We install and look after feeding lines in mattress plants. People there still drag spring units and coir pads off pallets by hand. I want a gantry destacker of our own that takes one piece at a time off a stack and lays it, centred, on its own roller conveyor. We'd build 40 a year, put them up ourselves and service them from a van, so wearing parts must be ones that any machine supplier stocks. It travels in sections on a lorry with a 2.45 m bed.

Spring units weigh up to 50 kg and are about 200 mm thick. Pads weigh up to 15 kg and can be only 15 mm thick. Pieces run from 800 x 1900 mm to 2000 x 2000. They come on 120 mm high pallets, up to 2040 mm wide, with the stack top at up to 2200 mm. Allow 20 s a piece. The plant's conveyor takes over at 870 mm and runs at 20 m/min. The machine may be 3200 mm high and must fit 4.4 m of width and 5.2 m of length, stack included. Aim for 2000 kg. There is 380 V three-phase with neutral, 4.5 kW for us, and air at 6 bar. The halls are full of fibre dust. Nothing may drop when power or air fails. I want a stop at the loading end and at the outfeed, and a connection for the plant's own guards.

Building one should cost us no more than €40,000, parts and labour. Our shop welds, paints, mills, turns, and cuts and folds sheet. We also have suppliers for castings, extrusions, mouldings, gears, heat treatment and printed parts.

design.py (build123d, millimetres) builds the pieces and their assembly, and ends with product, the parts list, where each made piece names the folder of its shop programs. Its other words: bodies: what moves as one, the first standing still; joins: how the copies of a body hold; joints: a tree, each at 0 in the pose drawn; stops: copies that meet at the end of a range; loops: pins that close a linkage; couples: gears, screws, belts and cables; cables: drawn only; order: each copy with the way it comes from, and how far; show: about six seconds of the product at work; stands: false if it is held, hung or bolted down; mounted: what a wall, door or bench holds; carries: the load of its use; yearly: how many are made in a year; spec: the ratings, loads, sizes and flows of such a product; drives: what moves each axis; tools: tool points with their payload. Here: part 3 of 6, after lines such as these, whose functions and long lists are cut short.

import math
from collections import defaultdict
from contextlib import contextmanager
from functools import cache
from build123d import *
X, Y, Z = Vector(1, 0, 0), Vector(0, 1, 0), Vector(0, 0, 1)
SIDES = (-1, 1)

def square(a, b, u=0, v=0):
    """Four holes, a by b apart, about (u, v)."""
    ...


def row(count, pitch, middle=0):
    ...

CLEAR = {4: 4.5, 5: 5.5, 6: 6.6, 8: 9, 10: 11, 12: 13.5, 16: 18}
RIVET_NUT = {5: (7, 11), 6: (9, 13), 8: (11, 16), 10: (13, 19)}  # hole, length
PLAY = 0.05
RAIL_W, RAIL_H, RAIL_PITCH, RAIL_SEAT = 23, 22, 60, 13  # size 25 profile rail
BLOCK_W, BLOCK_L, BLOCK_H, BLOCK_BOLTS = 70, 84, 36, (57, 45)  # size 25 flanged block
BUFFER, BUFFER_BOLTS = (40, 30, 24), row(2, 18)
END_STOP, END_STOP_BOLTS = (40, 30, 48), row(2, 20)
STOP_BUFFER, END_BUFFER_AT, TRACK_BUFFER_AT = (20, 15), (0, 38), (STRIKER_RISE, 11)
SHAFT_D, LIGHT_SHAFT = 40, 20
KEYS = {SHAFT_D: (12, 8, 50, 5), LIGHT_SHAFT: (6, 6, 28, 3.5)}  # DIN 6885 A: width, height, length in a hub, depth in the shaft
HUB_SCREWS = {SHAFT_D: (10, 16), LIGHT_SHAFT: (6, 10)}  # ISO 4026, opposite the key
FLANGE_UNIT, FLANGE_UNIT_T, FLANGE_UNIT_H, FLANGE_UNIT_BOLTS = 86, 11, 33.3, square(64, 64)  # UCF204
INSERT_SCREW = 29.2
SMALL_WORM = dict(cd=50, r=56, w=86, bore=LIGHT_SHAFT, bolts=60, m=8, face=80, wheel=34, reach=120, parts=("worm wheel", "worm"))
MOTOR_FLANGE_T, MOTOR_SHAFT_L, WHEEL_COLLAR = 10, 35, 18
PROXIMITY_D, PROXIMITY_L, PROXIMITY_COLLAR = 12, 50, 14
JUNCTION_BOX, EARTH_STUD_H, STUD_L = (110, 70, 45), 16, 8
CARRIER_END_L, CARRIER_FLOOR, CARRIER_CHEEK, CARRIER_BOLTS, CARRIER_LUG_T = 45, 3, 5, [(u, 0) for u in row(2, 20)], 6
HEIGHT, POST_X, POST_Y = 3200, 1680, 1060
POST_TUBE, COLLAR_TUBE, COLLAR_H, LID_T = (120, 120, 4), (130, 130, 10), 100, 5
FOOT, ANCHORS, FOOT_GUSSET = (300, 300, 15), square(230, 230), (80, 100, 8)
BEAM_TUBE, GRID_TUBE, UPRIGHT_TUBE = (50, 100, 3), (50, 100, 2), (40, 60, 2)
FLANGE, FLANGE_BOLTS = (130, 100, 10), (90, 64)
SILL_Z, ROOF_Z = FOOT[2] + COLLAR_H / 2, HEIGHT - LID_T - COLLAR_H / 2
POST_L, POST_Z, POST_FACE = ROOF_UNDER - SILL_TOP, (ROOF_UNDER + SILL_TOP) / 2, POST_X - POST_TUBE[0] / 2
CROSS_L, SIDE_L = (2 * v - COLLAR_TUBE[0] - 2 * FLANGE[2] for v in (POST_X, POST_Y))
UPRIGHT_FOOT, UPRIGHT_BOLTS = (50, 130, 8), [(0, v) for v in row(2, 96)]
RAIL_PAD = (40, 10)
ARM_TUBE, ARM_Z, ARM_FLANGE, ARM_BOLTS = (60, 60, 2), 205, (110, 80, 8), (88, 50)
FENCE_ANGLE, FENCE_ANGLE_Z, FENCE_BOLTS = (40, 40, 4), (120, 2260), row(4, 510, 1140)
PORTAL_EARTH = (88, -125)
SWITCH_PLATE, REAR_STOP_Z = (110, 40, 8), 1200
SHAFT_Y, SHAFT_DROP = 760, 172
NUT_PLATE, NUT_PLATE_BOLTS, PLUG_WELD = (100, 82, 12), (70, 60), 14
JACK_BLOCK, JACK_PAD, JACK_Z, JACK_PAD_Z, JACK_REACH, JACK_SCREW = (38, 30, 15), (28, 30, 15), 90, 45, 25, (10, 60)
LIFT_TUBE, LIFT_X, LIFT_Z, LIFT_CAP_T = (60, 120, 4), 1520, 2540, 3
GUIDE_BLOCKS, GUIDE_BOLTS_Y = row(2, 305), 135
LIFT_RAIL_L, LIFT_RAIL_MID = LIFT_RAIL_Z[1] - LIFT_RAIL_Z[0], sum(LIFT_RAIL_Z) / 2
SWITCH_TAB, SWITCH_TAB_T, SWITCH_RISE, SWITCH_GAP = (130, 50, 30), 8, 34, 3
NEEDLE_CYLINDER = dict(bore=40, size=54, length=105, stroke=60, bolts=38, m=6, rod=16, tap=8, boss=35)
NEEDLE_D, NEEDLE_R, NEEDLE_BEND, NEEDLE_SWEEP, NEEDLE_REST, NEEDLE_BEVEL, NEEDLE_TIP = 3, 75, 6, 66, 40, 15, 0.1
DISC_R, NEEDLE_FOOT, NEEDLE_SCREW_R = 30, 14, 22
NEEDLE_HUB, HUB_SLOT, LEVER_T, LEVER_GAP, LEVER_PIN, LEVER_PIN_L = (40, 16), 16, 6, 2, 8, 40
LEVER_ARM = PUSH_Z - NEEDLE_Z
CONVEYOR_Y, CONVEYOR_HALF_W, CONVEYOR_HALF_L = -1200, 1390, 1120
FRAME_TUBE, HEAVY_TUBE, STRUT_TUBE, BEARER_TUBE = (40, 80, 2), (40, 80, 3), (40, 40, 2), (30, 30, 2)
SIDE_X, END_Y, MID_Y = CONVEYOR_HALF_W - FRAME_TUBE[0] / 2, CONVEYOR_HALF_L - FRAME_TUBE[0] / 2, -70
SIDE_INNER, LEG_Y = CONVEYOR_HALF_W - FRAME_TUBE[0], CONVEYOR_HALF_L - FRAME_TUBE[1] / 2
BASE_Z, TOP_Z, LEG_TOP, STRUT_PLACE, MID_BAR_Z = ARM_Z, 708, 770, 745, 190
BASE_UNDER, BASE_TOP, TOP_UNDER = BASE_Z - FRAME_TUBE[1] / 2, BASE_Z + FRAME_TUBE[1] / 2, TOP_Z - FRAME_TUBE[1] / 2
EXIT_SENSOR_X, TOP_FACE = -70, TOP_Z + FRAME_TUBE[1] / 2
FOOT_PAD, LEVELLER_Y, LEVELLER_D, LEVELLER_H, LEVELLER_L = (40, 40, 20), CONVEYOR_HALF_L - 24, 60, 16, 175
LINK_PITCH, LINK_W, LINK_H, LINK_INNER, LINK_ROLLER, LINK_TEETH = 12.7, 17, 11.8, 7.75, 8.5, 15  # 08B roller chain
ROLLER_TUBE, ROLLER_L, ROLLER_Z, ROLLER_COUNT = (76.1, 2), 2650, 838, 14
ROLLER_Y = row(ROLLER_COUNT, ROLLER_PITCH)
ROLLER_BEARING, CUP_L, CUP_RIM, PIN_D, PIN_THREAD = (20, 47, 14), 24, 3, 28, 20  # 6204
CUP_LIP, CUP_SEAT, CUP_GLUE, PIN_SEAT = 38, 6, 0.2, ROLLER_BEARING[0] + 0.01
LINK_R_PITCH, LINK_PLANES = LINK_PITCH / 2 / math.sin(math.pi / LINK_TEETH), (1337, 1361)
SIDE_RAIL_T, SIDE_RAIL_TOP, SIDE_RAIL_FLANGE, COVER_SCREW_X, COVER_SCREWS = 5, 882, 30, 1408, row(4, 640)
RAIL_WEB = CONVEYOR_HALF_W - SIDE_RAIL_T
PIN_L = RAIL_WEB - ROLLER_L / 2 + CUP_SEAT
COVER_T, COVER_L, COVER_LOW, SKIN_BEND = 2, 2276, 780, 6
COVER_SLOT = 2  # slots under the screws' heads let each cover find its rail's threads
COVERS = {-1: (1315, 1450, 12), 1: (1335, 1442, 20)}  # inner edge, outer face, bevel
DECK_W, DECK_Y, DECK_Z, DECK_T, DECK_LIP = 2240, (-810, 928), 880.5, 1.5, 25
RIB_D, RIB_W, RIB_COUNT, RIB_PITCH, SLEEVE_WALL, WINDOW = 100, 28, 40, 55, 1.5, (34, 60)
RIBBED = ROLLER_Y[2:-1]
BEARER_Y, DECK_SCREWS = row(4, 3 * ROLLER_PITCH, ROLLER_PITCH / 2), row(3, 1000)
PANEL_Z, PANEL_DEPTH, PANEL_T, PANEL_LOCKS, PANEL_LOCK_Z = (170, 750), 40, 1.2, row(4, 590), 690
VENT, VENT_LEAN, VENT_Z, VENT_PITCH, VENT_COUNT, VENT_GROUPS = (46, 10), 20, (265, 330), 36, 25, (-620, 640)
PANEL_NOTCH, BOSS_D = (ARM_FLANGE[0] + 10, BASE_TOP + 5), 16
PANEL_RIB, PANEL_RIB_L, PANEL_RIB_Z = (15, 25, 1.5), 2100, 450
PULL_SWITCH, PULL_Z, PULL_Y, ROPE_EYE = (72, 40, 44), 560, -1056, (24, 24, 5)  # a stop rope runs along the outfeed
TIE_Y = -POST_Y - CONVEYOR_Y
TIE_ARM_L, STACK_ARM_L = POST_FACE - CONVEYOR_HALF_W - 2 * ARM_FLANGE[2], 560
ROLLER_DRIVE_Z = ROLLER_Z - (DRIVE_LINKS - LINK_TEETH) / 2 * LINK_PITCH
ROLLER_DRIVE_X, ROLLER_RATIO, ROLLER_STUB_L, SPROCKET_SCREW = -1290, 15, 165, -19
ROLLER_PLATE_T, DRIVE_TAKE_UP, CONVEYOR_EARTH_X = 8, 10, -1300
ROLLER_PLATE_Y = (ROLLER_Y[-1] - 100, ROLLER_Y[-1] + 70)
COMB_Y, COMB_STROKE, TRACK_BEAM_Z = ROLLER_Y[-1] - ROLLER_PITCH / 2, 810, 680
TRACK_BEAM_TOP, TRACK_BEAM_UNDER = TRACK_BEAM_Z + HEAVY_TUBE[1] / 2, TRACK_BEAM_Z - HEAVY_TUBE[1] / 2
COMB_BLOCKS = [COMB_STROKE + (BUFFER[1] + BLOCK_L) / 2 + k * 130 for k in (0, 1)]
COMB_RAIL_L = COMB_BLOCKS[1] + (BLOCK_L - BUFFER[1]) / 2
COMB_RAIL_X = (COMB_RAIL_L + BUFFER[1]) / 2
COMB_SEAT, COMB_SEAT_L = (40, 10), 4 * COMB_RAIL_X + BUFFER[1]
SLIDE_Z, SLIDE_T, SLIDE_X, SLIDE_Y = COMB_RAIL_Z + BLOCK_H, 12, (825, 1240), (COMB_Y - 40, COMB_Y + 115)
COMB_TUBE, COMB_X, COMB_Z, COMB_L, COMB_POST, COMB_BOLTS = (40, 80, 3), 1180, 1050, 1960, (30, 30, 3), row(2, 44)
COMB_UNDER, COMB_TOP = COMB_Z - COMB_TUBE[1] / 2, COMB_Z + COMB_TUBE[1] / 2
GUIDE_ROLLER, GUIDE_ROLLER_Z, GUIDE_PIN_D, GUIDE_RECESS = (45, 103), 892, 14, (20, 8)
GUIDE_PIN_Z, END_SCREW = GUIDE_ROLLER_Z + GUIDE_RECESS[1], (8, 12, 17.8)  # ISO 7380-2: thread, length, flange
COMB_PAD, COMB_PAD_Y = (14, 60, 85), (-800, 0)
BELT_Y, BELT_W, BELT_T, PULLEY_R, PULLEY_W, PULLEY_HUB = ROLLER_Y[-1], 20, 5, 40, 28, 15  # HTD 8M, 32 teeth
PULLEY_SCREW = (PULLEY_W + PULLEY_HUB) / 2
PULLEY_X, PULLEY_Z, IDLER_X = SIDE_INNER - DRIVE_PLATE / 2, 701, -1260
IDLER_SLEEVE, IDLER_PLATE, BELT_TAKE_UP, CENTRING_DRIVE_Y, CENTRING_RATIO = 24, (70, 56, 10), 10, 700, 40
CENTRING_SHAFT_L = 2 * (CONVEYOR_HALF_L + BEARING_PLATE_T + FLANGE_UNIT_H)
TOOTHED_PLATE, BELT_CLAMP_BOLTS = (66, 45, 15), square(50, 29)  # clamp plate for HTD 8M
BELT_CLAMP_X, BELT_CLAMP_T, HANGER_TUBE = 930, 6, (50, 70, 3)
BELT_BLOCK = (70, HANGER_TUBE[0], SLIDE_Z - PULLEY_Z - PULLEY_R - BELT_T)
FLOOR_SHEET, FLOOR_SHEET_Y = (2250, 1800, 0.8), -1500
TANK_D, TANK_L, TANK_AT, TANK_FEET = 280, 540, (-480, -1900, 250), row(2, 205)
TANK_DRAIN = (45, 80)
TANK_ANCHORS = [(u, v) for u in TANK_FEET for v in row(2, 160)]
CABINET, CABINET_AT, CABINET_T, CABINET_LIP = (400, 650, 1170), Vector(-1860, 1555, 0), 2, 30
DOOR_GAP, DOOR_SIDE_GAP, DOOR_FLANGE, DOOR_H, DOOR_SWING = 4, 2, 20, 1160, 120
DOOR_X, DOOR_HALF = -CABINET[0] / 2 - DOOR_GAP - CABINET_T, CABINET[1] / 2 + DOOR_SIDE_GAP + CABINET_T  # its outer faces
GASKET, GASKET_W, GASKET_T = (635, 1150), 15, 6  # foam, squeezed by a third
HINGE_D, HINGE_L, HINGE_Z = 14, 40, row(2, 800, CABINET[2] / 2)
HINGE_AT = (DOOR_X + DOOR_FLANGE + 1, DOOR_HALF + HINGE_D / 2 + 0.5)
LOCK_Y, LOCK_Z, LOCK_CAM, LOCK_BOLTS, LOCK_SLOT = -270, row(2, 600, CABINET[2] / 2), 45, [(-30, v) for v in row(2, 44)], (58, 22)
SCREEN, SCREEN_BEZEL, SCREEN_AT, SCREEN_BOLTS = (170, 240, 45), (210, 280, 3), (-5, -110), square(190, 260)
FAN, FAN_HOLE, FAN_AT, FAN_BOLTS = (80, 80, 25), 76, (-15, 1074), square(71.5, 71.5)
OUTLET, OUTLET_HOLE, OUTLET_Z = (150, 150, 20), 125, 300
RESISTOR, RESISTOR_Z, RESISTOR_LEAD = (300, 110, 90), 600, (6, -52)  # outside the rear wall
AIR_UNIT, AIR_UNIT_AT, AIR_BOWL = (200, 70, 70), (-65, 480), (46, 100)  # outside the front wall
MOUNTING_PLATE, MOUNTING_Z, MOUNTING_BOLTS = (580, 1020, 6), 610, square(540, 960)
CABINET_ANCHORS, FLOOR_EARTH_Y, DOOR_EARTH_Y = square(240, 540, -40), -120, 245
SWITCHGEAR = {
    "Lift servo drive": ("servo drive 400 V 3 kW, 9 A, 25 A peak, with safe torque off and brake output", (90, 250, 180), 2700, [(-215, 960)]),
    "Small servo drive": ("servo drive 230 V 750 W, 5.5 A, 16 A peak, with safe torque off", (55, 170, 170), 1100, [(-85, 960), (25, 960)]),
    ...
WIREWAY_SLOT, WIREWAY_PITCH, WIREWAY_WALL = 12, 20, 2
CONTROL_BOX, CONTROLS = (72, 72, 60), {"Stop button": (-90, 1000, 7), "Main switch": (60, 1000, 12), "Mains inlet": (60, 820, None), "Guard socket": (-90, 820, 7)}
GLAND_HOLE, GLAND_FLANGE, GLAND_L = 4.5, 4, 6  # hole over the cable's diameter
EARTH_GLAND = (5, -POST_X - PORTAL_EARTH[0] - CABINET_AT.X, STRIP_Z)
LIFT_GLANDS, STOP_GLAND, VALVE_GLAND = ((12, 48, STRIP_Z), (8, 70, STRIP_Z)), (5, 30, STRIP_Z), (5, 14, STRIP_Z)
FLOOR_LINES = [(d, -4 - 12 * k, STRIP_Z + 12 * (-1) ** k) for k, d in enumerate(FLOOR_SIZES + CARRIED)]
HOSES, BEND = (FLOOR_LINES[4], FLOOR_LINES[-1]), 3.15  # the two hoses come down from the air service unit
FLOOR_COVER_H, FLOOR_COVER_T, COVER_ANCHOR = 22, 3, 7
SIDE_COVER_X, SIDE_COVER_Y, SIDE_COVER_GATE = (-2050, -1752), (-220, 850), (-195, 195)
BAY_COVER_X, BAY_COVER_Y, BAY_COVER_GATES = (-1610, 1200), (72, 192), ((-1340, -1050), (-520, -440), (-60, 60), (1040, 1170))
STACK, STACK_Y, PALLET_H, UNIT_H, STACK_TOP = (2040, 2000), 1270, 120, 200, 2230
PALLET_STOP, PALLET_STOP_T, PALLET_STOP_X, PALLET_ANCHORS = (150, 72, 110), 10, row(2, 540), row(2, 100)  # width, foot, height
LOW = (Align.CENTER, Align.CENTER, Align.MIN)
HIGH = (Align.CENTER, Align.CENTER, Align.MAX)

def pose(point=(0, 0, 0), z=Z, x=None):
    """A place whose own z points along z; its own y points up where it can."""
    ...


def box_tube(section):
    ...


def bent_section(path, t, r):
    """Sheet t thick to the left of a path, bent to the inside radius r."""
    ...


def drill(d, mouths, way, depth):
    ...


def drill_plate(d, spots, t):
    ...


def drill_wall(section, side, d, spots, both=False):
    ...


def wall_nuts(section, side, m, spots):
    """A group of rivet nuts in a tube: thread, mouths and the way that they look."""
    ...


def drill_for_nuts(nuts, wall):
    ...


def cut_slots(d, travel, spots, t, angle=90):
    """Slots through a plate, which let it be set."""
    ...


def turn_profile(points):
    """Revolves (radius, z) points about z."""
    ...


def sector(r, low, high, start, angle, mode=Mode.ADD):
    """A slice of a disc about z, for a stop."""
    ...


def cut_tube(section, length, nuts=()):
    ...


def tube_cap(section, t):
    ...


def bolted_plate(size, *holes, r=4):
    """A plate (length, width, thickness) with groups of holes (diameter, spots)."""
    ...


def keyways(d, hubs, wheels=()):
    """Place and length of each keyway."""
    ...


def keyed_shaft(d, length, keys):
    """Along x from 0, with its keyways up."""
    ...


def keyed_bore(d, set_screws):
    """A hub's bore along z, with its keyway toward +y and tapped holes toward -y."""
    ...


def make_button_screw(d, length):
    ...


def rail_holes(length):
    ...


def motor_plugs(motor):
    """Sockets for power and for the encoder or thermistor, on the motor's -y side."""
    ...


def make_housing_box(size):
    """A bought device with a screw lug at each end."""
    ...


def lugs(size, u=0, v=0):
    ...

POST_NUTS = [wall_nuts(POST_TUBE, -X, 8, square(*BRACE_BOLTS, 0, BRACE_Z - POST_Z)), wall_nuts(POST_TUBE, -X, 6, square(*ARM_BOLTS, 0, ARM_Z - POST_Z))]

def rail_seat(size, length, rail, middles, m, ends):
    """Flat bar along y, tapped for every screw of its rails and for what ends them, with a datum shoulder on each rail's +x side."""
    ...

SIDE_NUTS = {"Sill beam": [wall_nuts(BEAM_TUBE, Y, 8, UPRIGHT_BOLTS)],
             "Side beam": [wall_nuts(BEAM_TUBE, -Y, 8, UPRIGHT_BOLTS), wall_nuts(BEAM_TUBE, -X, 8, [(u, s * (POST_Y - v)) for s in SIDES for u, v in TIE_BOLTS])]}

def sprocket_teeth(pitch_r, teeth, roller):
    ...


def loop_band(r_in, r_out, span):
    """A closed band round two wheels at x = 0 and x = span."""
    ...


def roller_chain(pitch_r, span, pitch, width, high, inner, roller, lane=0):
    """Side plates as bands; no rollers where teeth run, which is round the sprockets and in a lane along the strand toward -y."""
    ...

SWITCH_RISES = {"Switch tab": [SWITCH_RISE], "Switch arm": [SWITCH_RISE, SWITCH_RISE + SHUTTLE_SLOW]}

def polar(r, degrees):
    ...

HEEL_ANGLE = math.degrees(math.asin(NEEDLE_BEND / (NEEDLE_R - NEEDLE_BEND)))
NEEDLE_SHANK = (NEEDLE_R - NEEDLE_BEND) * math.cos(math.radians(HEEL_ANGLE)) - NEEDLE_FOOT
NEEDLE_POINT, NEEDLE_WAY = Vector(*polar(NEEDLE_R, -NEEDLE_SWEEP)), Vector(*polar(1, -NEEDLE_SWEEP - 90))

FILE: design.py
def make_needle():
    """Round wire: a shank along +x, and an arc clockwise about the shaft, which ends in a bevelled point."""
    knee, heel = (NEEDLE_FOOT + NEEDLE_SHANK, 0), polar(NEEDLE_R, -HEEL_ANGLE)
    lean = math.radians(NEEDLE_BEVEL)
    with BuildPart() as p:
        with BuildLine() as wire:
            Line((NEEDLE_FOOT, 0), knee)
            RadiusArc(knee, heel, NEEDLE_BEND)
            RadiusArc(heel, NEEDLE_POINT, NEEDLE_R)
        with BuildSketch(Plane.YZ.offset(NEEDLE_FOOT)):
            Circle(NEEDLE_D / 2)
        sweep(path=wire.line)
        split(bisect_by=Plane(NEEDLE_POINT - Z * (NEEDLE_D / 2 - NEEDLE_TIP), z_dir=-NEEDLE_WAY * math.sin(lean) - Z * math.cos(lean)))
    return p.part


def make_needle_lever():
    """Along +x, with a slot for the push bar's pin."""
    far = math.hypot(LEVER_ARM, NEEDLE_CYLINDER["stroke"] / 2)
    with BuildPart() as p:
        with BuildSketch():
            Circle(NEEDLE_HUB[0] / 2 - 2)
            with Locations((far / 2 + 1, 0)):
                SlotCenterToCenter(far + 2, 20)
            with Locations(((LEVER_ARM + far) / 2, 0)):
                SlotCenterToCenter(far - LEVER_ARM + 3, LEVER_PIN + 0.3, mode=Mode.SUBTRACT)
            Circle(LIGHT_SHAFT / 2 + 0.5, mode=Mode.SUBTRACT)
        extrude(amount=LEVER_T)
    return p.part


def make_lever_pin():
    with BuildPart() as p:
        Cylinder(LEVER_PIN / 2, LEVER_PIN_L, align=LOW)
    return p.part


# ---- Conveyor frame
BASE_RAIL_NUTS = [wall_nuts(HEAVY_TUBE, X, 6, [spot for s in SIDES for spot in square(*reversed(ARM_BOLTS), 0, s * TIE_Y)])]
TOP_END_NUTS = [wall_nuts(HEAVY_TUBE, Y, 6, [(0, EXIT_SENSOR_X)])]
BEARER_NUTS = [wall_nuts(BEARER_TUBE, Y, 5, [(0, v) for v in DECK_SCREWS])]


def make_base_rail():
    with BuildPart() as p:
        extrude(box_tube(HEAVY_TUBE), CONVEYOR_HALF_L, both=True)
        drill_wall(HEAVY_TUBE, -Y, CLEAR[16], [(0, s * LEVELLER_Y) for s in SIDES])
        drill_for_nuts(BASE_RAIL_NUTS, HEAVY_TUBE[2])
    return p.part


def make_base_spine():
    return cut_tube(FRAME_TUBE, 2 * (CONVEYOR_HALF_L - FRAME_TUBE[0]))


def make_base_end():
    return cut_tube(FRAME_TUBE, 2 * SIDE_INNER)


HALF_SPAN = SIDE_INNER - FRAME_TUBE[0] / 2


def make_base_bar():
    return cut_tube(STRUT_TUBE, HALF_SPAN)


def make_tie_bar():
    return cut_tube(ARM_TUBE, HALF_SPAN)


def make_tie_arm():
    return cut_tube(ARM_TUBE, TIE_ARM_L)


def make_stack_arm():
    return cut_tube(ARM_TUBE, STACK_ARM_L)


def make_conveyor_leg():
    return cut_tube(FRAME_TUBE, LEG_TOP - BASE_TOP)


def make_top_end():
    with BuildPart() as p:
        extrude(box_tube(HEAVY_TUBE), SIDE_INNER, both=True)
        drill_wall(HEAVY_TUBE, X, 28, [(PULLEY_Z - TOP_Z, v) for v in (PULLEY_X, IDLER_X)], both=True)
        drill_for_nuts(TOP_END_NUTS, HEAVY_TUBE[2])
    return p.part


def make_front_top_rail():
    return cut_tube(FRAME_TUBE, LEG_Y + MID_Y - FRAME_TUBE[1])


def make_rear_top_rail():
    return cut_tube(FRAME_TUBE, LEG_Y - MID_Y - FRAME_TUBE[1])


def make_end_strut():
    return cut_tube(STRUT_TUBE, TOP_UNDER - BASE_TOP)


def make_mid_strut():
    return cut_tube(STRUT_TUBE, TRACK_BEAM_UNDER - MID_BAR_Z - STRUT_TUBE[1] / 2)


def make_track_beam():
    with BuildPart() as p:
        extrude(box_tube(HEAVY_TUBE), SIDE_INNER, both=True)
        drill_wall(HEAVY_TUBE, X, 26, [(PULLEY_Z - TRACK_BEAM_Z, PULLEY_X)], both=True)
    return p.part


def make_comb_seat():
    return rail_seat(COMB_SEAT, COMB_SEAT_L, COMB_RAIL_L, row(2, 2 * COMB_RAIL_X), 6, [(u, v) for u in BUFFER_BOLTS for v in row(3, 2 * COMB_RAIL_X)])


def make_rope_eye():
    return bolted_plate(ROPE_EYE, (CLEAR[8], [(0, 0)]), r=2)


def make_deck_runner():
    return cut_tube(FRAME_TUBE, 2 * COMB_Y - HEAVY_TUBE[0])


def make_deck_leg():
    return cut_tube(BEARER_TUBE, DECK_Z - BEARER_TUBE[1] - TRACK_BEAM_TOP)


def make_deck_bearer():
    return cut_tube(BEARER_TUBE, DECK_W - 40, BEARER_NUTS)


def make_foot_pad():
    return bolted_plate(FOOT_PAD, (16, [(0, 0)]))


def make_levelling_foot():
    r = LEVELLER_D / 2
    with BuildPart() as p:
        turn_profile([(0, 0), (r, 0), (r, 7), (12, LEVELLER_H), (8, LEVELLER_H), (8, LEVELLER_L), (0, LEVELLER_L)])
        with BuildSketch(Plane.XY.offset(80)):
            RegularPolygon(12, 6, major_radius=False)
        extrude(amount=14)
    return p.part


def make_side_rail():
    path = [(SIDE_INNER, LEG_TOP), (CONVEYOR_HALF_W, LEG_TOP), (CONVEYOR_HALF_W, SIDE_RAIL_TOP - SIDE_RAIL_T), (CONVEYOR_HALF_W + SIDE_RAIL_FLANGE, SIDE_RAIL_TOP - SIDE_RAIL_T)]
    with BuildPart() as p:
        extrude(bent_section(path, SIDE_RAIL_T, 1.5 * SIDE_RAIL_T), CONVEYOR_HALF_L, both=True)
        drill(CLEAR[10], [(RAIL_WEB, ROLLER_Z, v) for v in ROLLER_Y], X, SIDE_RAIL_T)
        drill(5, [(COVER_SCREW_X, SIDE_RAIL_TOP, v) for v in COVER_SCREWS], -Y, SIDE_RAIL_T)
    return p.part


def make_panel_boss():
    with BuildPart() as p:
        Cylinder(BOSS_D / 2, PANEL_DEPTH - PANEL_T, align=LOW)
        drill(6, [(0, 0, PANEL_DEPTH - PANEL_T)], -Z, 16)
    return p.part


def make_roller_drive_plate():
    """About the gearbox's output; x runs to the rear. The gearbox slides down to tension its chain."""
    front, rear = (y - ROLLER_Y[-1] for y in ROLLER_PLATE_Y)
    low, high, tab = TRACK_BEAM_UNDER - ROLLER_DRIVE_Z, TOP_UNDER - ROLLER_DRIVE_Z, END_Y - HEAVY_TUBE[0] / 2 - ROLLER_Y[-1]
    with BuildPart() as p:
        with BuildSketch():
            Polygon((front, -60), (rear, -60), (rear, high), (tab, high), (tab, low), (front, low), align=None)
        extrude(amount=ROLLER_PLATE_T)
        cut_slots(CLEAR[8], DRIVE_TAKE_UP, square(SMALL_WORM["bolts"], SMALL_WORM["bolts"]), ROLLER_PLATE_T)
        drill_plate(40, [(0, 0)], ROLLER_PLATE_T)
    return p.part


# ---- Rollers, deck and covers
ROLLER_BORE = ROLLER_TUBE[0] - 2 * ROLLER_TUBE[1]


def make_roller_tube():
    with BuildPart() as p:
        with BuildSketch():
            Circle(ROLLER_TUBE[0] / 2)
            Circle(ROLLER_BORE / 2, mode=Mode.SUBTRACT)
        extrude(amount=ROLLER_L / 2, both=True)
    return p.part


def cup_profile(plug):
    """Outward along z from the tube's end; the bearing goes in from the inner side, against the lip."""
    seat, lip, rim = ROLLER_BEARING[1] / 2 - 0.01, CUP_LIP / 2, ROLLER_TUBE[0] / 2
    return [(lip, -CUP_SEAT), (seat, -CUP_SEAT), (seat, 1 - CUP_L), (seat + 1, -CUP_L), (plug - 1, -CUP_L), (plug, 1 - CUP_L), (plug, 0), (rim, 0), (rim, CUP_RIM), (lip, CUP_RIM)]


def make_roller_cup():
    with BuildPart() as p:
        turn_profile(cup_profile(ROLLER_BORE / 2 - CUP_GLUE))
    return p.part


def link_wheel(middle):
    with Locations((0, 0, middle)):
        Cylinder(LINK_R_PITCH - LINK_H / 2, LINK_W + 7)
    extrude(Pos(0, 0, middle) * sprocket_teeth(LINK_R_PITCH, LINK_TEETH, LINK_ROLLER), LINK_INNER / 2 - 0.3, both=True)


def make_roller_head():
    with BuildPart() as p:
        turn_profile(cup_profile(ROLLER_BORE / 2 + 0.04))
        for x in LINK_PLANES:
            link_wheel(x - ROLLER_L / 2)
        drill_plate(CUP_LIP - 4, [(0, 0)], PIN_L)
    return p.part


def make_roller_pin():
    """From the side rail inward along z: shank, shoulder and bearing seat."""
    r, seat, end = PIN_D / 2, PIN_SEAT / 2, PIN_L + ROLLER_BEARING[2]
    with BuildPart() as p:
        turn_profile([(0, 0), (r - 1, 0), (r, 1), (r, PIN_L - 1), (r - 1, PIN_L), (seat, PIN_L), (seat, end - 1), (seat - 1, end), (0, end)])
        drill(10, [(0, 0, 0)], Z, PIN_THREAD)
    return p.part


def make_ribbed_sleeve():
    """Drawn as fitted; it is bought 1 smaller and floated on with air."""
    bore, skin, rib = ROLLER_TUBE[0] / 2 - 0.04, ROLLER_TUBE[0] / 2 + SLEEVE_WALL, RIB_D / 2
    ribs = [(r, v + u) for v in row(RIB_COUNT, RIB_PITCH) for r, u in ((skin, -RIB_W / 2), (rib, -RIB_W / 2), (rib, RIB_W / 2), (skin, RIB_W / 2))]
    with BuildPart() as p:
        turn_profile([(bore, ribs[0][1]), *ribs[1:-1], (bore, ribs[-1][1])])
    return p.part


def make_link_chain(span):
    return roller_chain(LINK_R_PITCH, span, LINK_PITCH, LINK_W, LINK_H, LINK_INNER, LINK_ROLLER)


def make_motor_sprocket():
    with BuildPart() as p:
        link_wheel(0)
        Cylinder(20, 26, align=HIGH)
        keyed_bore(LIGHT_SHAFT, [SPROCKET_SCREW])
    return p.part


ROLLER_STUB_KEYS = keyways(LIGHT_SHAFT, [18], [100])


def make_roller_drive_shaft():
    return keyed_shaft(LIGHT_SHAFT, ROLLER_STUB_L, ROLLER_STUB_KEYS)

def make_deck():
    """x runs to the rear, z across."""
    top = DECK_Z + DECK_T
    path = [(DECK_Y[1], top - DECK_LIP), (DECK_Y[1], top), (DECK_Y[0], top), (DECK_Y[0], top - DECK_LIP)]
    with BuildPart() as p:
        extrude(bent_section(path, DECK_T, SKIN_BEND), DECK_W / 2, both=True)
        drill(CLEAR[5], [(u, top, v) for u in BEARER_Y for v in DECK_SCREWS], -Y, DECK_T)
        with Locations(*[(u, top, v) for u in RIBBED for v in row(RIB_COUNT, RIB_PITCH)]):
            Box(WINDOW[1], 4 * DECK_T, WINDOW[0], mode=Mode.SUBTRACT)
    return p.part


def cover_path(side):
    inner, outer, bevel = COVERS[side]
    top = SIDE_RAIL_TOP + COVER_T
    return [(outer, COVER_LOW), (outer, top - bevel), (outer - bevel, top), (inner, top)]


def edge_cover(side):
    with BuildPart() as p:
        extrude(bent_section(cover_path(side), COVER_T, SKIN_BEND), COVER_L / 2, both=True)
        with BuildSketch(Plane.XZ.offset(-SIDE_RAIL_TOP)):
            with Locations(*[(COVER_SCREW_X, v) for v in COVER_SCREWS]):
                SlotCenterToCenter(COVER_SLOT, CLEAR[5], rotation=90)
        extrude(amount=-COVER_T, mode=Mode.SUBTRACT)
    return p.part


def cover_end(side):
    with BuildPart() as p:
        with BuildSketch():
            Polygon(*cover_path(side), (COVERS[side][0], COVER_LOW), align=None)
        extrude(amount=COVER_T / 2, both=True)
    return p.part


def make_left_cover():
    return edge_cover(-1)


def make_right_cover():
    return edge_cover(1)


def make_left_cover_end():
    return cover_end(-1)


def make_right_cover_end():
    return cover_end(1)


def tray(w, h, depth, t):
    """A panel whose face is z = 0, with four flanges toward -z and open corners."""
    for span, length, along in ((w, h, Y), (h, w, X)):
        path = [(span / 2, -depth), (span / 2, 0), (-span / 2, 0), (-span / 2, -depth)]
        extrude(pose(z=along) * bent_section(path, t, SKIN_BEND), length / 2 - SKIN_BEND - t - 1, both=True)


def side_panel(side):
    """Seen from outside."""
    middle, high = sum(PANEL_Z) / 2, PANEL_Z[1] - PANEL_Z[0]
    with BuildPart() as p:
        tray(2 * CONVEYOR_HALF_L, high, PANEL_DEPTH, PANEL_T)
        with BuildSketch():
            with Locations(*[(side * u, z - middle) for g in VENT_GROUPS for u in row(VENT_COUNT, VENT_PITCH, g) for z in VENT_Z]):
                Rectangle(*VENT, rotation=90 - VENT_LEAN)
        extrude(amount=-PANEL_T, mode=Mode.SUBTRACT)
        with Locations((side * TIE_Y, PANEL_NOTCH[1] - middle, 0)):
            Box(PANEL_NOTCH[0], high, 2 * PANEL_DEPTH, align=(Align.CENTER, Align.MAX, Align.CENTER), mode=Mode.SUBTRACT)
        drill(CLEAR[6], [(u, PANEL_LOCK_Z - middle, 0) for u in PANEL_LOCKS], -Z, PANEL_T)
    return p.part


def make_left_panel():
    return side_panel(-1)


def make_right_panel():
    return side_panel(1)


def make_panel_rib():
    return cut_tube(PANEL_RIB, PANEL_RIB_L)


# ---- Centring combs
def make_comb_slide():
    with BuildPart() as p:
        with BuildSketch():
            with Locations((sum(SLIDE_X) / 2, sum(SLIDE_Y) / 2)):
                RectangleRounded(SLIDE_X[1] - SLIDE_X[0], SLIDE_Y[1] - SLIDE_Y[0], 6)
        extrude(amount=SLIDE_T / 2, both=True)
        drill(CLEAR[8], [(u, v, SLIDE_T / 2) for x in COMB_BLOCKS for u, v in square(*reversed(BLOCK_BOLTS), x, COMB_Y)], -Z, SLIDE_T)
    return p.part


COMB_POST_L = COMB_TOP - SLIDE_Z - SLIDE_T


def make_comb_post():
    """Its screws go in through the outer wall, and bear on the inner one."""
    with BuildPart() as p:
        extrude(box_tube(COMB_POST), COMB_POST_L / 2, both=True)
        for side, d in ((-X, CLEAR[6]), (X, 11)):
            drill_wall(COMB_POST, side, d, [(0, (COMB_POST_L - COMB_TUBE[1]) / 2 + v) for v in COMB_BOLTS])
    return p.part


COMB_BAR_NUTS = [wall_nuts(COMB_TUBE, X, 6, [(u, s * COMB_Y) for u in COMB_BOLTS for s in SIDES]), wall_nuts(COMB_TUBE, -Y, 6, [(0, v) for v in COMB_PAD_Y])]


def make_comb_bar():
    with BuildPart() as p:
        extrude(box_tube(COMB_TUBE), COMB_L / 2, both=True)
        drill_for_nuts(COMB_BAR_NUTS, COMB_TUBE[2])
        drill_wall(COMB_TUBE, -Y, GUIDE_PIN_D, [(0, v) for v in ROLLER_Y[1:-1]], both=True)
    return p.part


def make_guide_pin():
    """Welded into both walls of the comb bar."""
    with BuildPart() as p:
        Cylinder(GUIDE_PIN_D / 2, COMB_TOP - GUIDE_PIN_Z, align=LOW)
        drill(END_SCREW[0], [(0, 0, 0)], Z, END_SCREW[1] + 5)
    return p.part


def make_comb_cap():
    return tube_cap(COMB_TUBE, LIFT_CAP_T)


def make_guide_roller():
    (d, length), bore, (recess, deep) = GUIDE_ROLLER, GUIDE_PIN_D / 2 + 0.25, GUIDE_RECESS
    with BuildPart() as p:
        turn_profile([(recess / 2, 0), (d / 2 - 2, 0), (d / 2, 2), (d / 2, length - 2), (d / 2 - 2, length), (bore, length), (bore, deep), (recess / 2, deep)])
    return p.part


def make_end_screw():
    m, length, flange = END_SCREW
    with BuildPart() as p:
        add(make_button_screw(m, length))
        Cylinder(flange / 2, 1.4, align=LOW)
    return p.part


def make_belt_block():
    return bolted_plate(BELT_BLOCK, (8, BELT_CLAMP_BOLTS))


def make_belt_hanger():
    """The belt's upper strand runs through it."""
    return cut_tube(HANGER_TUBE, BELT_BLOCK[0])


def make_toothed_plate():
    """The belt's teeth lie in the grooves on z = 0."""
    with BuildPart() as p:
        Box(*TOOTHED_PLATE, align=LOW)
        drill(5.4, [(u, -TOOTHED_PLATE[1] / 2, 0.8) for u in row(8, 8)], Y, TOOTHED_PLATE[1])
        drill_plate(CLEAR[8], BELT_CLAMP_BOLTS, TOOTHED_PLATE[2])
    return p.part


def make_belt_clamp():
    return bolted_plate((*BELT_BLOCK[:2], BELT_CLAMP_T), (CLEAR[8], BELT_CLAMP_BOLTS), r=2)


def make_idler_plate():
    """The idler slides outward to tension the belt."""
    with BuildPart() as p:
        add(bolted_plate(IDLER_PLATE))
        cut_slots(CLEAR[10], BELT_TAKE_UP, [(0, 0)], IDLER_PLATE[2], angle=0)
    return p.part


def make_centring_belt():
    """A length of open belt whose ends meet on a toothed plate; drawn closed and without its teeth."""
    with BuildPart() as p:
        extrude(loop_band(PULLEY_R, PULLEY_R + BELT_T, PULLEY_X - IDLER_X), BELT_W / 2, both=True)
    return p.part


def make_pulley(bore, hub):
    w, groove, flange = PULLEY_W / 2, BELT_W / 2 + 1.5, PULLEY_R + 4
    rim = [(flange, -w), (flange, -groove), (PULLEY_R, -groove), (PULLEY_R, groove), (flange, groove), (flange, w)]
    with BuildPart() as p:
        turn_profile([(bore / 2, -w), *rim, *([(25, w), (25, w + hub)] if hub else []), (bore / 2, w + hub)])
        if hub:
            keyed_bore(bore, [PULLEY_SCREW])
    return p.part


IDLER_REACH = END_Y - HEAVY_TUBE[0] / 2 - IDLER_PLATE[2] - BELT_Y


def make_idler_sleeve():
    r, w = IDLER_SLEEVE / 2, PULLEY_W / 2 + PLAY
    with BuildPart() as p:
        turn_profile([(0, -w - 3), (r + 4, -w - 3), (r + 4, -w), (r, -w), (r, w), (r + 4, w), (r + 4, IDLER_REACH), (0, IDLER_REACH)])
        drill(10, [(0, 0, IDLER_REACH)], -Z, 25)
    return p.part


CENTRING_KEYS = keyways(LIGHT_SHAFT, row(2, 2 * BELT_Y, CENTRING_SHAFT_L / 2), [CENTRING_SHAFT_L / 2 + CENTRING_DRIVE_Y + SMALL_WORM["w"] / 2])


def make_centring_shaft():
    return keyed_shaft(LIGHT_SHAFT, CENTRING_SHAFT_L, CENTRING_KEYS)


def make_floor_sheet():
    return bolted_plate(FLOOR_SHEET, (CLEAR[10], [(TANK_AT[0] + u, TANK_AT[1] - FLOOR_SHEET_Y + v) for u, v in TANK_ANCHORS]))


def make_air_receiver():
    r, dish, drop = TANK_D / 2, 75, TANK_AT[2] - FLOOR_SHEET[2]
    with BuildPart() as p:
        with BuildSketch():
            Rectangle(TANK_L - 2 * dish, TANK_D)
            with Locations(*[(u, 0) for u in row(2, TANK_L - 2 * dish)]):
                Ellipse(dish, r)
            split(bisect_by=Plane.XZ)
        revolve(axis=Axis.X)
        for u in TANK_FEET:
            with Locations((u, 0, -drop)):
                Box(35, 210, drop - 80, align=LOW)
            with Locations((u, 0, 6 - drop)):
                Box(35, 198, drop - r - 12, align=LOW, mode=Mode.SUBTRACT)
        drill(CLEAR[10], [(u, v, -drop) for u, v in TANK_ANCHORS], Z, 6)
        with Locations(pose(Y * (r - 5), Y)):
            Cylinder(13, 25, align=LOW)
        with Locations((0, 0, 5 - r)):
            Cylinder(TANK_DRAIN[0] / 2, TANK_DRAIN[1] + 5, align=HIGH)
    return p.part


def floor_cover(across, along, gates):
    """An upturned channel along z, about the middle of its floor; cables leave through gates in its +x wall."""
    half, length, middle, t = (across[1] - across[0]) / 2, along[1] - along[0], sum(along) / 2, FLOOR_COVER_T
    with BuildPart() as p:
        extrude(bent_section([(half, 0), (half, FLOOR_COVER_H), (-half, FLOOR_COVER_H), (-half, 0)], t, t), length / 2, both=True)
        for start, end in gates:
            with Locations((half, 0, (start + end) / 2 - middle)):
                Box(2 * t, 2 * (FLOOR_COVER_H - 2 * t - 1), end - start, mode=Mode.SUBTRACT)
        drill(COVER_ANCHOR, [(half - 16, FLOOR_COVER_H, s * (length / 2 - 16)) for s in SIDES], -Y, t)
    return p.part


def make_side_cover():
    return floor_cover(SIDE_COVER_X, [-y for y in reversed(SIDE_COVER_Y)], [[-y for y in reversed(SIDE_COVER_GATE)]])


def make_bay_cover():
    return floor_cover(BAY_COVER_Y, [-x for x in reversed(BAY_COVER_X)], [(-end, -start) for start, end in BAY_COVER_GATES])


def make_pallet_stop():
    """The pallet meets its face at x = 0; its foot runs along +x."""
    wide, foot, high = PALLET_STOP
    with BuildPart() as p:
        extrude(bent_section([(0, high), (0, 0), (foot, 0)], PALLET_STOP_T, 1.5 * PALLET_STOP_T), wide / 2, both=True)
        drill(CLEAR[12], [(foot - 18, 0, v) for v in PALLET_ANCHORS], Y, PALLET_STOP_T)
    return p.part


# ---- Cabinet
FRONT_GLANDS = [line for line in (EARTH_GLAND, *LIFT_GLANDS, STOP_GLAND, VALVE_GLAND, *FLOOR_LINES) if line not in HOSES]


def glands():
    """Diameter of each cable that passes a wall, where it does, and the way that its gland looks."""
    v, rear = CABINET[1] / 2, [*[(d, x, z) for x, z, d in CONTROLS.values() if d], (*RESISTOR_LEAD, RESISTOR_Z)]
    return [(d, Vector(x, -v, z), -Y) for d, x, z in FRONT_GLANDS] + [(d, Vector(x, v - CABINET_T, z), -Y) for d, x, z in rear]


REAR_UNITS = [*[(piece, CONTROL_BOX, x, z) for piece, (x, z, _) in CONTROLS.items()], ("Braking resistor", RESISTOR, 0, RESISTOR_Z), ("Outlet filter", OUTLET, 0, OUTLET_Z)]
SHELL_NUTS = [(5, [(u, -CABINET[1] / 2, v) for u, v in lugs(AIR_UNIT, *AIR_UNIT_AT)], -Y),
              (5, [(u, CABINET[1] / 2, v) for _, size, x, z in REAR_UNITS for u, v in lugs(size, x, z)], Y)]
DOOR_NUTS = [(5, [(DOOR_X, LOCK_Y - u, z + v) for z in LOCK_Z for u, v in LOCK_BOLTS], -X)]
ROOF_NUTS = [(5, [(SCREEN_AT[0] + u, SCREEN_AT[1] + v, CABINET_T) for u, v in SCREEN_BOLTS], Z)]


def make_cabinet_shell():
    u, v, t = CABINET[0] / 2, CABINET[1] / 2, CABINET_T
    path = [(-u, CABINET_LIP - v), (-u, -v), (u, -v), (u, v), (-u, v), (-u, v - CABINET_LIP)]
    with BuildPart() as p:
        extrude(Pos(0, 0, t) * bent_section(path, t, t), CABINET[2] - 2 * t, dir=Z)
        drill_for_nuts(SHELL_NUTS, t)
        drill(FAN_HOLE, [(FAN_AT[0], -v, FAN_AT[1])], Y, t)
        drill(CLEAR[4], [(FAN_AT[0] + x, -v, FAN_AT[1] + z) for x, z in FAN_BOLTS], Y, t)
        for d, mouth, out in glands():
            drill(d + GLAND_HOLE, [mouth], -out, t)
        with Locations((0, v, OUTLET_Z)):
            Box(OUTLET_HOLE, 4 * t, OUTLET_HOLE, mode=Mode.SUBTRACT)
    return p.part


def make_cabinet_floor():
    return bolted_plate((*CABINET[:2], CABINET_T), (CLEAR[12], CABINET_ANCHORS))


def make_cabinet_roof():
    with BuildPart() as p:
        with BuildSketch():
            RectangleRounded(*CABINET[:2], 4)
            with Locations(SCREEN_AT):
                Rectangle(SCREEN[0] + 2, SCREEN[1] + 2, mode=Mode.SUBTRACT)
        extrude(amount=CABINET_T)
        drill_for_nuts(ROOF_NUTS, CABINET_T)
    return p.part


def make_cabinet_lip():
    """Closes the gasket's seat under the roof and over the floor."""
    return bolted_plate((CABINET[1] - 2 * CABINET_LIP, CABINET_LIP, CABINET_T), r=0)


def make_cabinet_door():
    """Drawn in its place on the cabinet; its folded edges wrap round the walls."""
    path = [(DOOR_X + DOOR_FLANGE, DOOR_HALF), (DOOR_X, DOOR_HALF), (DOOR_X, -DOOR_HALF), (DOOR_X + DOOR_FLANGE, -DOOR_HALF)]
    with BuildPart() as p:
        extrude(Pos(0, 0, CABINET[2] / 2) * bent_section(path, CABINET_T, CABINET_T), DOOR_H / 2, both=True)
        drill_for_nuts(DOOR_NUTS, CABINET_T)
        with BuildSketch(Plane.YZ.offset(DOOR_X)):
            with Locations(*[(LOCK_Y + 8, z) for z in LOCK_Z]):
                RectangleRounded(*LOCK_SLOT, 3)
        extrude(amount=CABINET_T, mode=Mode.SUBTRACT)
    return p.part


def make_door_gasket():
    with BuildPart() as p:
        with BuildSketch():
            Rectangle(*GASKET)
            Rectangle(GASKET[0] - 2 * GASKET_W, GASKET[1] - 2 * GASKET_W, mode=Mode.SUBTRACT)
        extrude(amount=GASKET_T)
    return p.part


def hinge_half(way, lug, tooth):
    """A barrel above (way 1) or under z = 0, with its weld lug (from x, to x, to y) and its stop tooth."""
    with BuildSketch(Plane.XY.offset(2 * way)) as s:
        Circle(HINGE_D / 2)
        Polygon((0, 0), (lug[0], -HINGE_D / 2), (lug[0], lug[2]), (lug[1], lug[2]), (lug[1], -HINGE_D / 4), align=None)
    extrude(s.sketch, HINGE_L, dir=Z * way)
    sector(HINGE_D / 2, -2, 2, tooth, (360 - DOOR_SWING) / 2)


def make_hinge_pin():
    with BuildPart() as p:
        hinge_half(-1, (2, 12, CABINET[1] / 2 - HINGE_AT[1]), 0)
        with Locations((0, 0, -2)):
            Cylinder(4, 30, align=LOW)
    return p.part


def make_hinge_socket():
    with BuildPart() as p:
        hinge_half(1, (-2, -12, DOOR_HALF - HINGE_AT[1]), 180 + DOOR_SWING / 2)
        drill(8 + 2 * PLAY, [(0, 0, -2)], Z, 32)
    return p.part


LOCK_GRIP, LOCK_RAMP, LOCK_TURN = DOOR_GAP + 2 * CABINET_T, 3, 90


def make_door_lock():
    """Escutcheon and barrel; the door's face is z = 0."""
    with BuildPart() as p:
        add(bolted_plate((80, 60, 4), (CLEAR[5], LOCK_BOLTS)))
        with Locations((0, 0, PLAY - LOCK_GRIP)):
            Cylinder(10, LOCK_GRIP + 12, align=LOW)
        drill(12 + 2 * PLAY, [(0, 0, -LOCK_GRIP)], Z, 30)
        sector(8.5, 4, 9, 0, 2 * LOCK_TURN, Mode.SUBTRACT)
    return p.part


def make_lock_cam():
    """A square key turns it; it lies along +x behind the cabinet's lip, and its ramps draw the door on to the gasket."""
    with BuildPart() as p:
        with BuildSketch(Plane.XY.offset(-LOCK_GRIP - LOCK_RAMP)) as s:
            with Locations(((LOCK_CAM - 9) / 2, 0)):
                SlotOverall(LOCK_CAM + 9, 18)
        extrude(s.sketch, -1.5)
        extrude(s.sketch, LOCK_RAMP, taper=65)
        turn_profile([(0, -LOCK_GRIP - LOCK_RAMP), (6, -LOCK_GRIP - LOCK_RAMP), (6, 12 + 2 * PLAY), (9, 12 + 2 * PLAY), (9, 14), (0, 14)])
        sector(8, 5, 8, 0, LOCK_TURN)
        with Locations((0, 0, 14)):
            Box(8, 8, 8, align=LOW)
    return p.part


def make_outlet_filter():
    """Louvred frame; its mat is left out."""
    with BuildPart() as p:
        add(make_housing_box(OUTLET))
        with GridLocations(0, 15, 1, 8):
            Box(OUTLET_HOLE, 9, OUTLET[2], align=LOW, mode=Mode.SUBTRACT)
    return p.part


def make_air_service_unit():
    """In a row along x: quick coupling G1/2, lock-out valve, filter with regulator and gauge, dump valve and outlets."""
    long, high, deep = AIR_UNIT
    with BuildPart() as p:
        add(make_housing_box(AIR_UNIT))
        for at, way, d, length in (((-long / 2, 18, 45), -X, 24, 30), ((-70, high / 2, deep / 2), Y, 44, 30), ((-20, high / 2, deep / 2), Y, 40, 55),
                                   ((-20, -high / 2, deep / 2), -Y, *AIR_BOWL), ((-20, 0, deep), Z, 40, 22), ((40, high / 2, deep / 2), Y, 30, 50)):
            with Locations(pose(at, way)):
                Cylinder(d / 2, length, align=LOW)
    return p.part


def make_mounting_plate():
    """Seen from the door."""
    holes = [hole for _, size, _, places in SWITCHGEAR.values() for y, z in places for hole in lugs(size, -y, z - MOUNTING_Z)]
    return bolted_plate(MOUNTING_PLATE, (CLEAR[6], MOUNTING_BOLTS), (5, holes))


def make_touch_screen():
    with BuildPart() as p:
        with BuildSketch():
            RectangleRounded(*SCREEN_BEZEL[:2], 4)
        extrude(amount=SCREEN_BEZEL[2])
        Box(*SCREEN, align=HIGH)
        drill_plate(CLEAR[5], SCREEN_BOLTS, SCREEN_BEZEL[2])
    return p.part


def make_fan():
    """Frame, hub and guard; the blades are left out."""
    with BuildPart() as p:
        with BuildSketch():
            RectangleRounded(*FAN[:2], 4)
            Circle(FAN_HOLE / 2, mode=Mode.SUBTRACT)
            Circle(15)
            with PolarLocations(FAN_HOLE / 4, 12):
                Rectangle(FAN_HOLE / 2 + 2, 3)
        extrude(amount=FAN[2])
        drill_plate(4, FAN_BOLTS, 12)
    return p.part


def make_control_box(knob):
    """A surface box with a round knob, button or socket."""
    with BuildPart() as p:
        add(make_housing_box(CONTROL_BOX))
        Cylinder(11, CONTROL_BOX[2] + 14, align=LOW)
        with Locations((0, 0, CONTROL_BOX[2] + 14)):
            Cylinder(knob / 2, 14, align=LOW)
    return p.part


def make_gland(d):
    """The lip that snaps behind the wall is left out."""
    bore, shank, flange = d / 2, (d + GLAND_HOLE) / 2 + 0.02, d / 2 + GLAND_FLANGE
    with BuildPart() as p:
        turn_profile([(bore, -CABINET_T), (shank, -CABINET_T), (shank, 0), (flange, 0), (flange, 2), (bore + 1, GLAND_L), (bore, GLAND_L)])
    return p.part


def make_wireway():
    length, wide, deep = size = SWITCHGEAR["Wireway"][1]
    with BuildPart() as p:
        add(make_housing_box(size))
        with Locations((0, 0, deep / 2)):
            Box(length - 4 * WIREWAY_WALL, wide - 2 * WIREWAY_WALL, deep - 4 * WIREWAY_WALL, mode=Mode.SUBTRACT)
            with GridLocations(WIREWAY_PITCH, 0, 25, 1):
                Box(WIREWAY_SLOT, wide, deep - 4 * WIREWAY_WALL, mode=Mode.SUBTRACT)
    return p.part


# ---- The stack
def make_pallet():
    with BuildPart() as p:
        Box(*STACK, PALLET_H, align=LOW)
        with GridLocations(STACK[0] / 3, 0, 2, 1):
            Box(260, STACK[1] / 2, 70, align=(Align.CENTER, Align.MIN, Align.MIN), mode=Mode.SUBTRACT)
    return p.part


def make_pile(high):
    with BuildPart() as p:
        Box(*STACK, high, align=LOW)
    return p.part


# ---- Putting it together: each call places copies, and notes their body, their joins and their step.
# Screws and set screws go in with medium threadlocker.
PLACES, BODIES, JOINS, ORDER = defaultdict(list), defaultdict(list), [], []
STEPS, BASES, ON = [ORDER], [Location()], ["frame"]
HALF_TURN = Rot(0, 0, 180)


def here(point):
    return (BASES[-1] * Pos(Vector(point))).position


def heading(way):
    return [round(v, 6) for v in here(way) - here((0, 0, 0))]


def copy(piece, place, body=None):
    PLACES[piece].append(BASES[-1] * (place if isinstance(place, Location) else Pos(Vector(place))))
    name = f"{piece}-{len(PLACES[piece])}"
    BODIES[body or ON[-1]].append(name)
    return name


def step(copies, way, travel):
    STEPS[-1].append({"put": list(copies), "from": heading(way), "travel": travel})


def lead(copies, path):
    """A step of several straight moves, from the place outward."""
    STEPS[-1].append({"put": list(copies), "path": [heading(move) for move in path]})


def put(piece, places, way=Z, travel=200, body=None, **joins):
    """One step: a copy of the piece at each place, joined by weld=, press= or clamp= to the copies named."""
    names = [copy(piece, place, body) for place in (places if isinstance(places, list) else [places])]
    step(names, way, travel)
    for how, others in joins.items():
        JOINS.extend([name, other, how] for name in names for other in ([others] if isinstance(others, str) else others))
    return names if isinstance(places, list) else names[0]


def screws(kind, place, spots, lift, body=None, singly=False, travel=None):
    """Screws at spots of a place, with their heads lift above it."""
    way = (place * Pos(Z)).position - place.position
    for batch in [[spot] for spot in spots] if singly else [spots]:
        put(kind, [place * Pos(u, v, lift) for u, v in batch], way, travel or int(kind.split("x")[-1]) + 5, body)


def set_nuts(member, nuts):
    """Sets rivet nuts in a copy that is welded and painted."""
    piece, _, number = member.rpartition("-")
    with within(BASES[-1].inverse() * PLACES[piece][int(number) - 1]):
        for m, mouths, out in nuts:
            put(f"Rivet nut M{m}", [pose(mouth, out) for mouth in mouths], out, RIVET_NUT[m][1] + 5, crimp=member)


def fit_earth_stud(name, point, out, member):
    put("Earth stud", pose(point, out), out, 20, weld=member)
    EARTH[name] = here(Vector(point) + out * EARTH_STUD_H)


def fit_keys(d, keys, body=None):
    """Into a shaft that lies along x."""
    for u, long in keys:
        put(f"Key {KEYS[d][0]}x{long}", (u, 0, d / 2 - KEYS[d][3]), Z, 20, body)


def lock_hub(d, place, spots, turning):
    """Set screws from -y, against the shaft that lies along the z of a place."""
    m, length = HUB_SCREWS[d]
    with within(place):
        put(f"Set screw M{m}x{length}", [pose((0, -d / 2 - length, v), -Y) for v in spots], -Y, length + 24, turning)


@contextmanager
def within(base=Location(), body=None):
    BASES.append(BASES[-1] * base)
    ON.append(body or ON[-1])
    yield
    BASES.pop()
    ON.pop()


@contextmanager
def group(name, way=Z, travel=200, path=None):
    """What is built aside first, and then comes in as one."""
    GROUPS.append(name)
    name = f"{name} {GROUPS.count(name)}"
    STEPS.append([])
    yield
    steps = STEPS.pop()
    STEPS[-1].append({"group": name, "steps": steps})
    lead(["@" + name], path) if path else step(["@" + name], way, travel)


GROUPS = []


def wind(piece, place):
    name = copy(piece, place)
    STEPS[-1].append({"put": [name], "in_place": "wound"})
    return name


def fit_rail(piece, length, place, blocks, moving):
    """A profile rail along the y of a place, pressed against its seat's shoulder; its blocks are run on from the +y end."""
    with within(place):
        put(piece, pose(), Z, 60)
        screws("Screw M6x20", pose(), [(0, v) for v in rail_holes(length)], RAIL_SEAT)
        names = {v: copy("Rail block", (0, v, 0), moving) for v in sorted(blocks)}
        for v, name in names.items():
            lead([name], [Y * ((length + BLOCK_L) / 2 - v + 5), Z * 150])
    return [names[v] for v in blocks]


def fit_end_stop(piece, size, buffer_at, seat, length, end):
    """A steel block at one end of a rail; returns its buffer, which lies (across, above) on the seat."""
    with within(seat * Rot(0, 0, 90 - 90 * end) * Pos(0, (length + size[1]) / 2, 0)):
        with group("end stop", Z, 80):
            put(piece, pose())
            buffer = put("Stop buffer", pose((-end * buffer_at[0], -size[1] / 2, buffer_at[1]), -Y), -Y, 20)
        screws(f"Screw M8x{size[2] + 7}", pose(), [(u, 0) for u in END_STOP_BOLTS], size[2])
    return buffer


def fit_carrier_end(piece, place):
    with within(place):
        put(piece, pose(), Z, 60)
        screws("Button screw M5x8", pose(), CARRIER_BOLTS, CARRIER_FLOOR, travel=40)


def fit_buffer(place):
    name = put("End buffer", place, (place * Pos(Z)).position - place.position, 60)
    screws("Screw M6x20", place, [(u, 0) for u in BUFFER_BOLTS], RAIL_SEAT)
    return name


def fit_flange_unit(place, turning, travel=80, lock=True):
    with within(place):
        step([copy("Flange unit", pose()), copy("Flange unit insert", pose(), turning)], Z, travel)
        screws("Screw M10x25", pose(), FLANGE_UNIT_BOLTS, FLANGE_UNIT_T, travel=55)
    if lock:
        lock_hub(LIGHT_SHAFT, place, [INSERT_SCREW], turning)


def fit_gearmotor(name, g, motor, place, plate_t, output, rotor_body, way, travel=300):
    """A gearbox with its motor, screwed by its side face to a plate under the place."""
    flange, (wheel, pinion) = pose((g["face"], -g["cd"], g["w"] / 2), X, -Y), g["parts"]
    with within(place):
        with group(name.lower() + " drive", way, travel):
            unit = [copy(f"{name} gearbox", pose()), copy(f"{name} {wheel}", pose(), output), copy(f"{name} {pinion}", flange, rotor_body)]
            step(unit, Z, 200)
            pair = [copy(f"{name} motor stator", flange), copy(f"{name} motor rotor", flange, rotor_body)]
            step(pair, X, 80)
            screws(f"Screw M{motor['m']}x20", flange, square(motor["bolts"], motor["bolts"]), MOTOR_FLANGE_T, singly=True)
        screws(f"Screw M{g['m']}x25", pose(z=-Z), square(g["bolts"], g["bolts"]), plate_t)
        DRIVE[rotor_body] = dict(by=pair, gears=[unit[2], unit[1]], at=list(here(flange.position)), axis=heading(X),
                                 plugs=[here((flange * Pos(p)).position) for p in motor_plugs(motor)])


DRIVE, EARTH = {}, {}


def fit_box(piece, size, place, body=None):
    name = put(piece, place, (place * Pos(Z)).position - place.position, size[2] + 10, body)
    screws("Screw M5x10", place, lugs(size), 4, body)
    return name


def build_post(end):
    """The right post at the front (end -1) or the rear; returns its foot and its buffers.

    A front post's arm ties the conveyor to it; a rear post's arm guides the stack.
    """
    with within(Pos(POST_X, end * POST_Y, 0)), group("post", Z, 3300):
        foot = put("Foot plate", pose())
        collar = put("Post collar", (0, 0, SILL_Z), weld=foot)
        for s in SIDES:
            put("Foot gusset", pose((s * COLLAR_TUBE[0] / 2, 0, FOOT[2]), Y * -s), X * s, weld=[foot, collar])
        post = put("Post", (0, 0, POST_Z), weld=collar)
        head = put("Post collar", (0, 0, ROOF_Z), weld=post)
        put("Post lid", (0, 0, HEIGHT - LID_T), weld=head)
        half = POST_TUBE[0] / 2
        put("Fence angle", pose((half, -end * half, sum(FENCE_ANGLE_Z) / 2), Z, X if end > 0 else -Y), X, weld=post)
        put("Rail pad", pose((-half, 0, LIFT_RAIL_MID), -X), -X, weld=post)
        if here((0, 0, 0)).X < 0 < here((0, 0, 0)).Y:
            fit_earth_stud("portal", (*PORTAL_EARTH, FOOT[2]), Z, foot)
        if min(here((0, 0, 0)).X, here((0, 0, 0)).Y) > 0:
            put("Switch plate", pose((0, half, REAR_STOP_Z), Y), Y, weld=post)
        set_nuts(post, POST_NUTS)
        piece, length = ("Tie arm", TIE_ARM_L) if here((0, 0, 0)).Y < 0 else ("Stack arm", STACK_ARM_L)
        with within(pose((-half - ARM_FLANGE[2] - length / 2, 0, ARM_Z), X)):
            with group("post arm", -Z):
                flanged(piece, length, "Arm flange")
            screws("Screw M6x20", pose((0, 0, length / 2), -Z), square(*ARM_BOLTS), 0)
        seat = pose((-half - RAIL_PAD[1], 0, LIFT_RAIL_MID), -X)
        fit_rail("Lift rail", LIFT_RAIL_L, seat, [LIFT_Z + v - LIFT_RAIL_MID for v in GUIDE_BLOCKS], "lift")
        return foot, [fit_end_stop("End stop", END_STOP, END_BUFFER_AT, seat, LIFT_RAIL_L, s) for s in SIDES]


def flanged(piece, length, flange="Beam flange", nut_plates=()):
    """A member along z with a flange welded on each end."""
    member = put(piece, pose())
    fit_nut_plates(member, length, nut_plates)
    for s in SIDES:
        put(flange, pose((0, 0, s * length / 2), Z * s), Z * s, weld=member)
    return member


def fit_nut_plates(member, length, places):
    """Each comes from the nearer end of a tube that lies along z."""
    for place in places:
        put("Nut plate", place, Z * math.copysign(1, place.position.Z), length / 2 - abs(place.position.Z) + NUT_PLATE[0], weld=member)


def bolt_flanges(length, kind, spots):
    for s in SIDES:
        screws(kind, pose((0, 0, s * length / 2), Z * -s), spots, 0)


def build_side():
    """Beams and upright of the right side."""
    for piece, z, way in (("Sill beam", SILL_Z, -X), ("Side beam", ROOF_Z, Y)):
        with within(pose((POST_X, 0, z), -Y)):
            with group(piece.lower(), way, 400):
                plates = [pose((BEAM_TUBE[0] / 2 - BEAM_TUBE[2], 0, s * SHAFT_Y), -X, Z) for s in SIDES]
                beam = flanged(piece, SIDE_L, nut_plates=plates)
                if piece == "Sill beam":
                    put("Jack block", [pose(((BEAM_TUBE[0] + JACK_BLOCK[0]) / 2, JACK_Z - z, s * SHAFT_Y), Y, X) for s in SIDES], X, weld=beam)
                elif here((0, 0, 0)).X < 0:
                    build_outrigger(beam)
                set_nuts(beam, SIDE_NUTS[piece])
            bolt_flanges(SIDE_L, "Screw M10x20", square(*FLANGE_BOLTS))
    with within(Pos(POST_X, 0, POST_Z)):
        length = POST_L - 2 * UPRIGHT_FOOT[2]
        with group("upright", X, 500):
            upright = flanged("Upright", length, "Upright foot")
            if here((0, 0, 0)).X < 0:
                build_upright_fittings(upright)
        bolt_flanges(length, "Screw M8x20", UPRIGHT_BOLTS)

def fit_proximity_switch(name, face, way):
    """It looks against way; notes its plug, and the barrel where a second switch is looped in."""
    put("Proximity switch", pose(face, way), way, 60)
    SWITCHES[name].append(dict(plug=here(Vector(face) + way * PROXIMITY_L), barrel=here(Vector(face) + way * (PROXIMITY_L - 10))))


def fit_switch(name, target, member, piece="Switch tab"):
    """Switches on their welded tab; target is where the tab's foot would meet the face that they see."""
    with within(target * Pos(SWITCH_GAP + PROXIMITY_COLLAR - SWITCH_TAB_T, 0, 0)):
        put(piece, pose(), Y, 60, weld=member)
        for rise in SWITCH_RISES[piece]:
            fit_proximity_switch(name, (SWITCH_TAB_T - PROXIMITY_COLLAR, rise, 0), X)
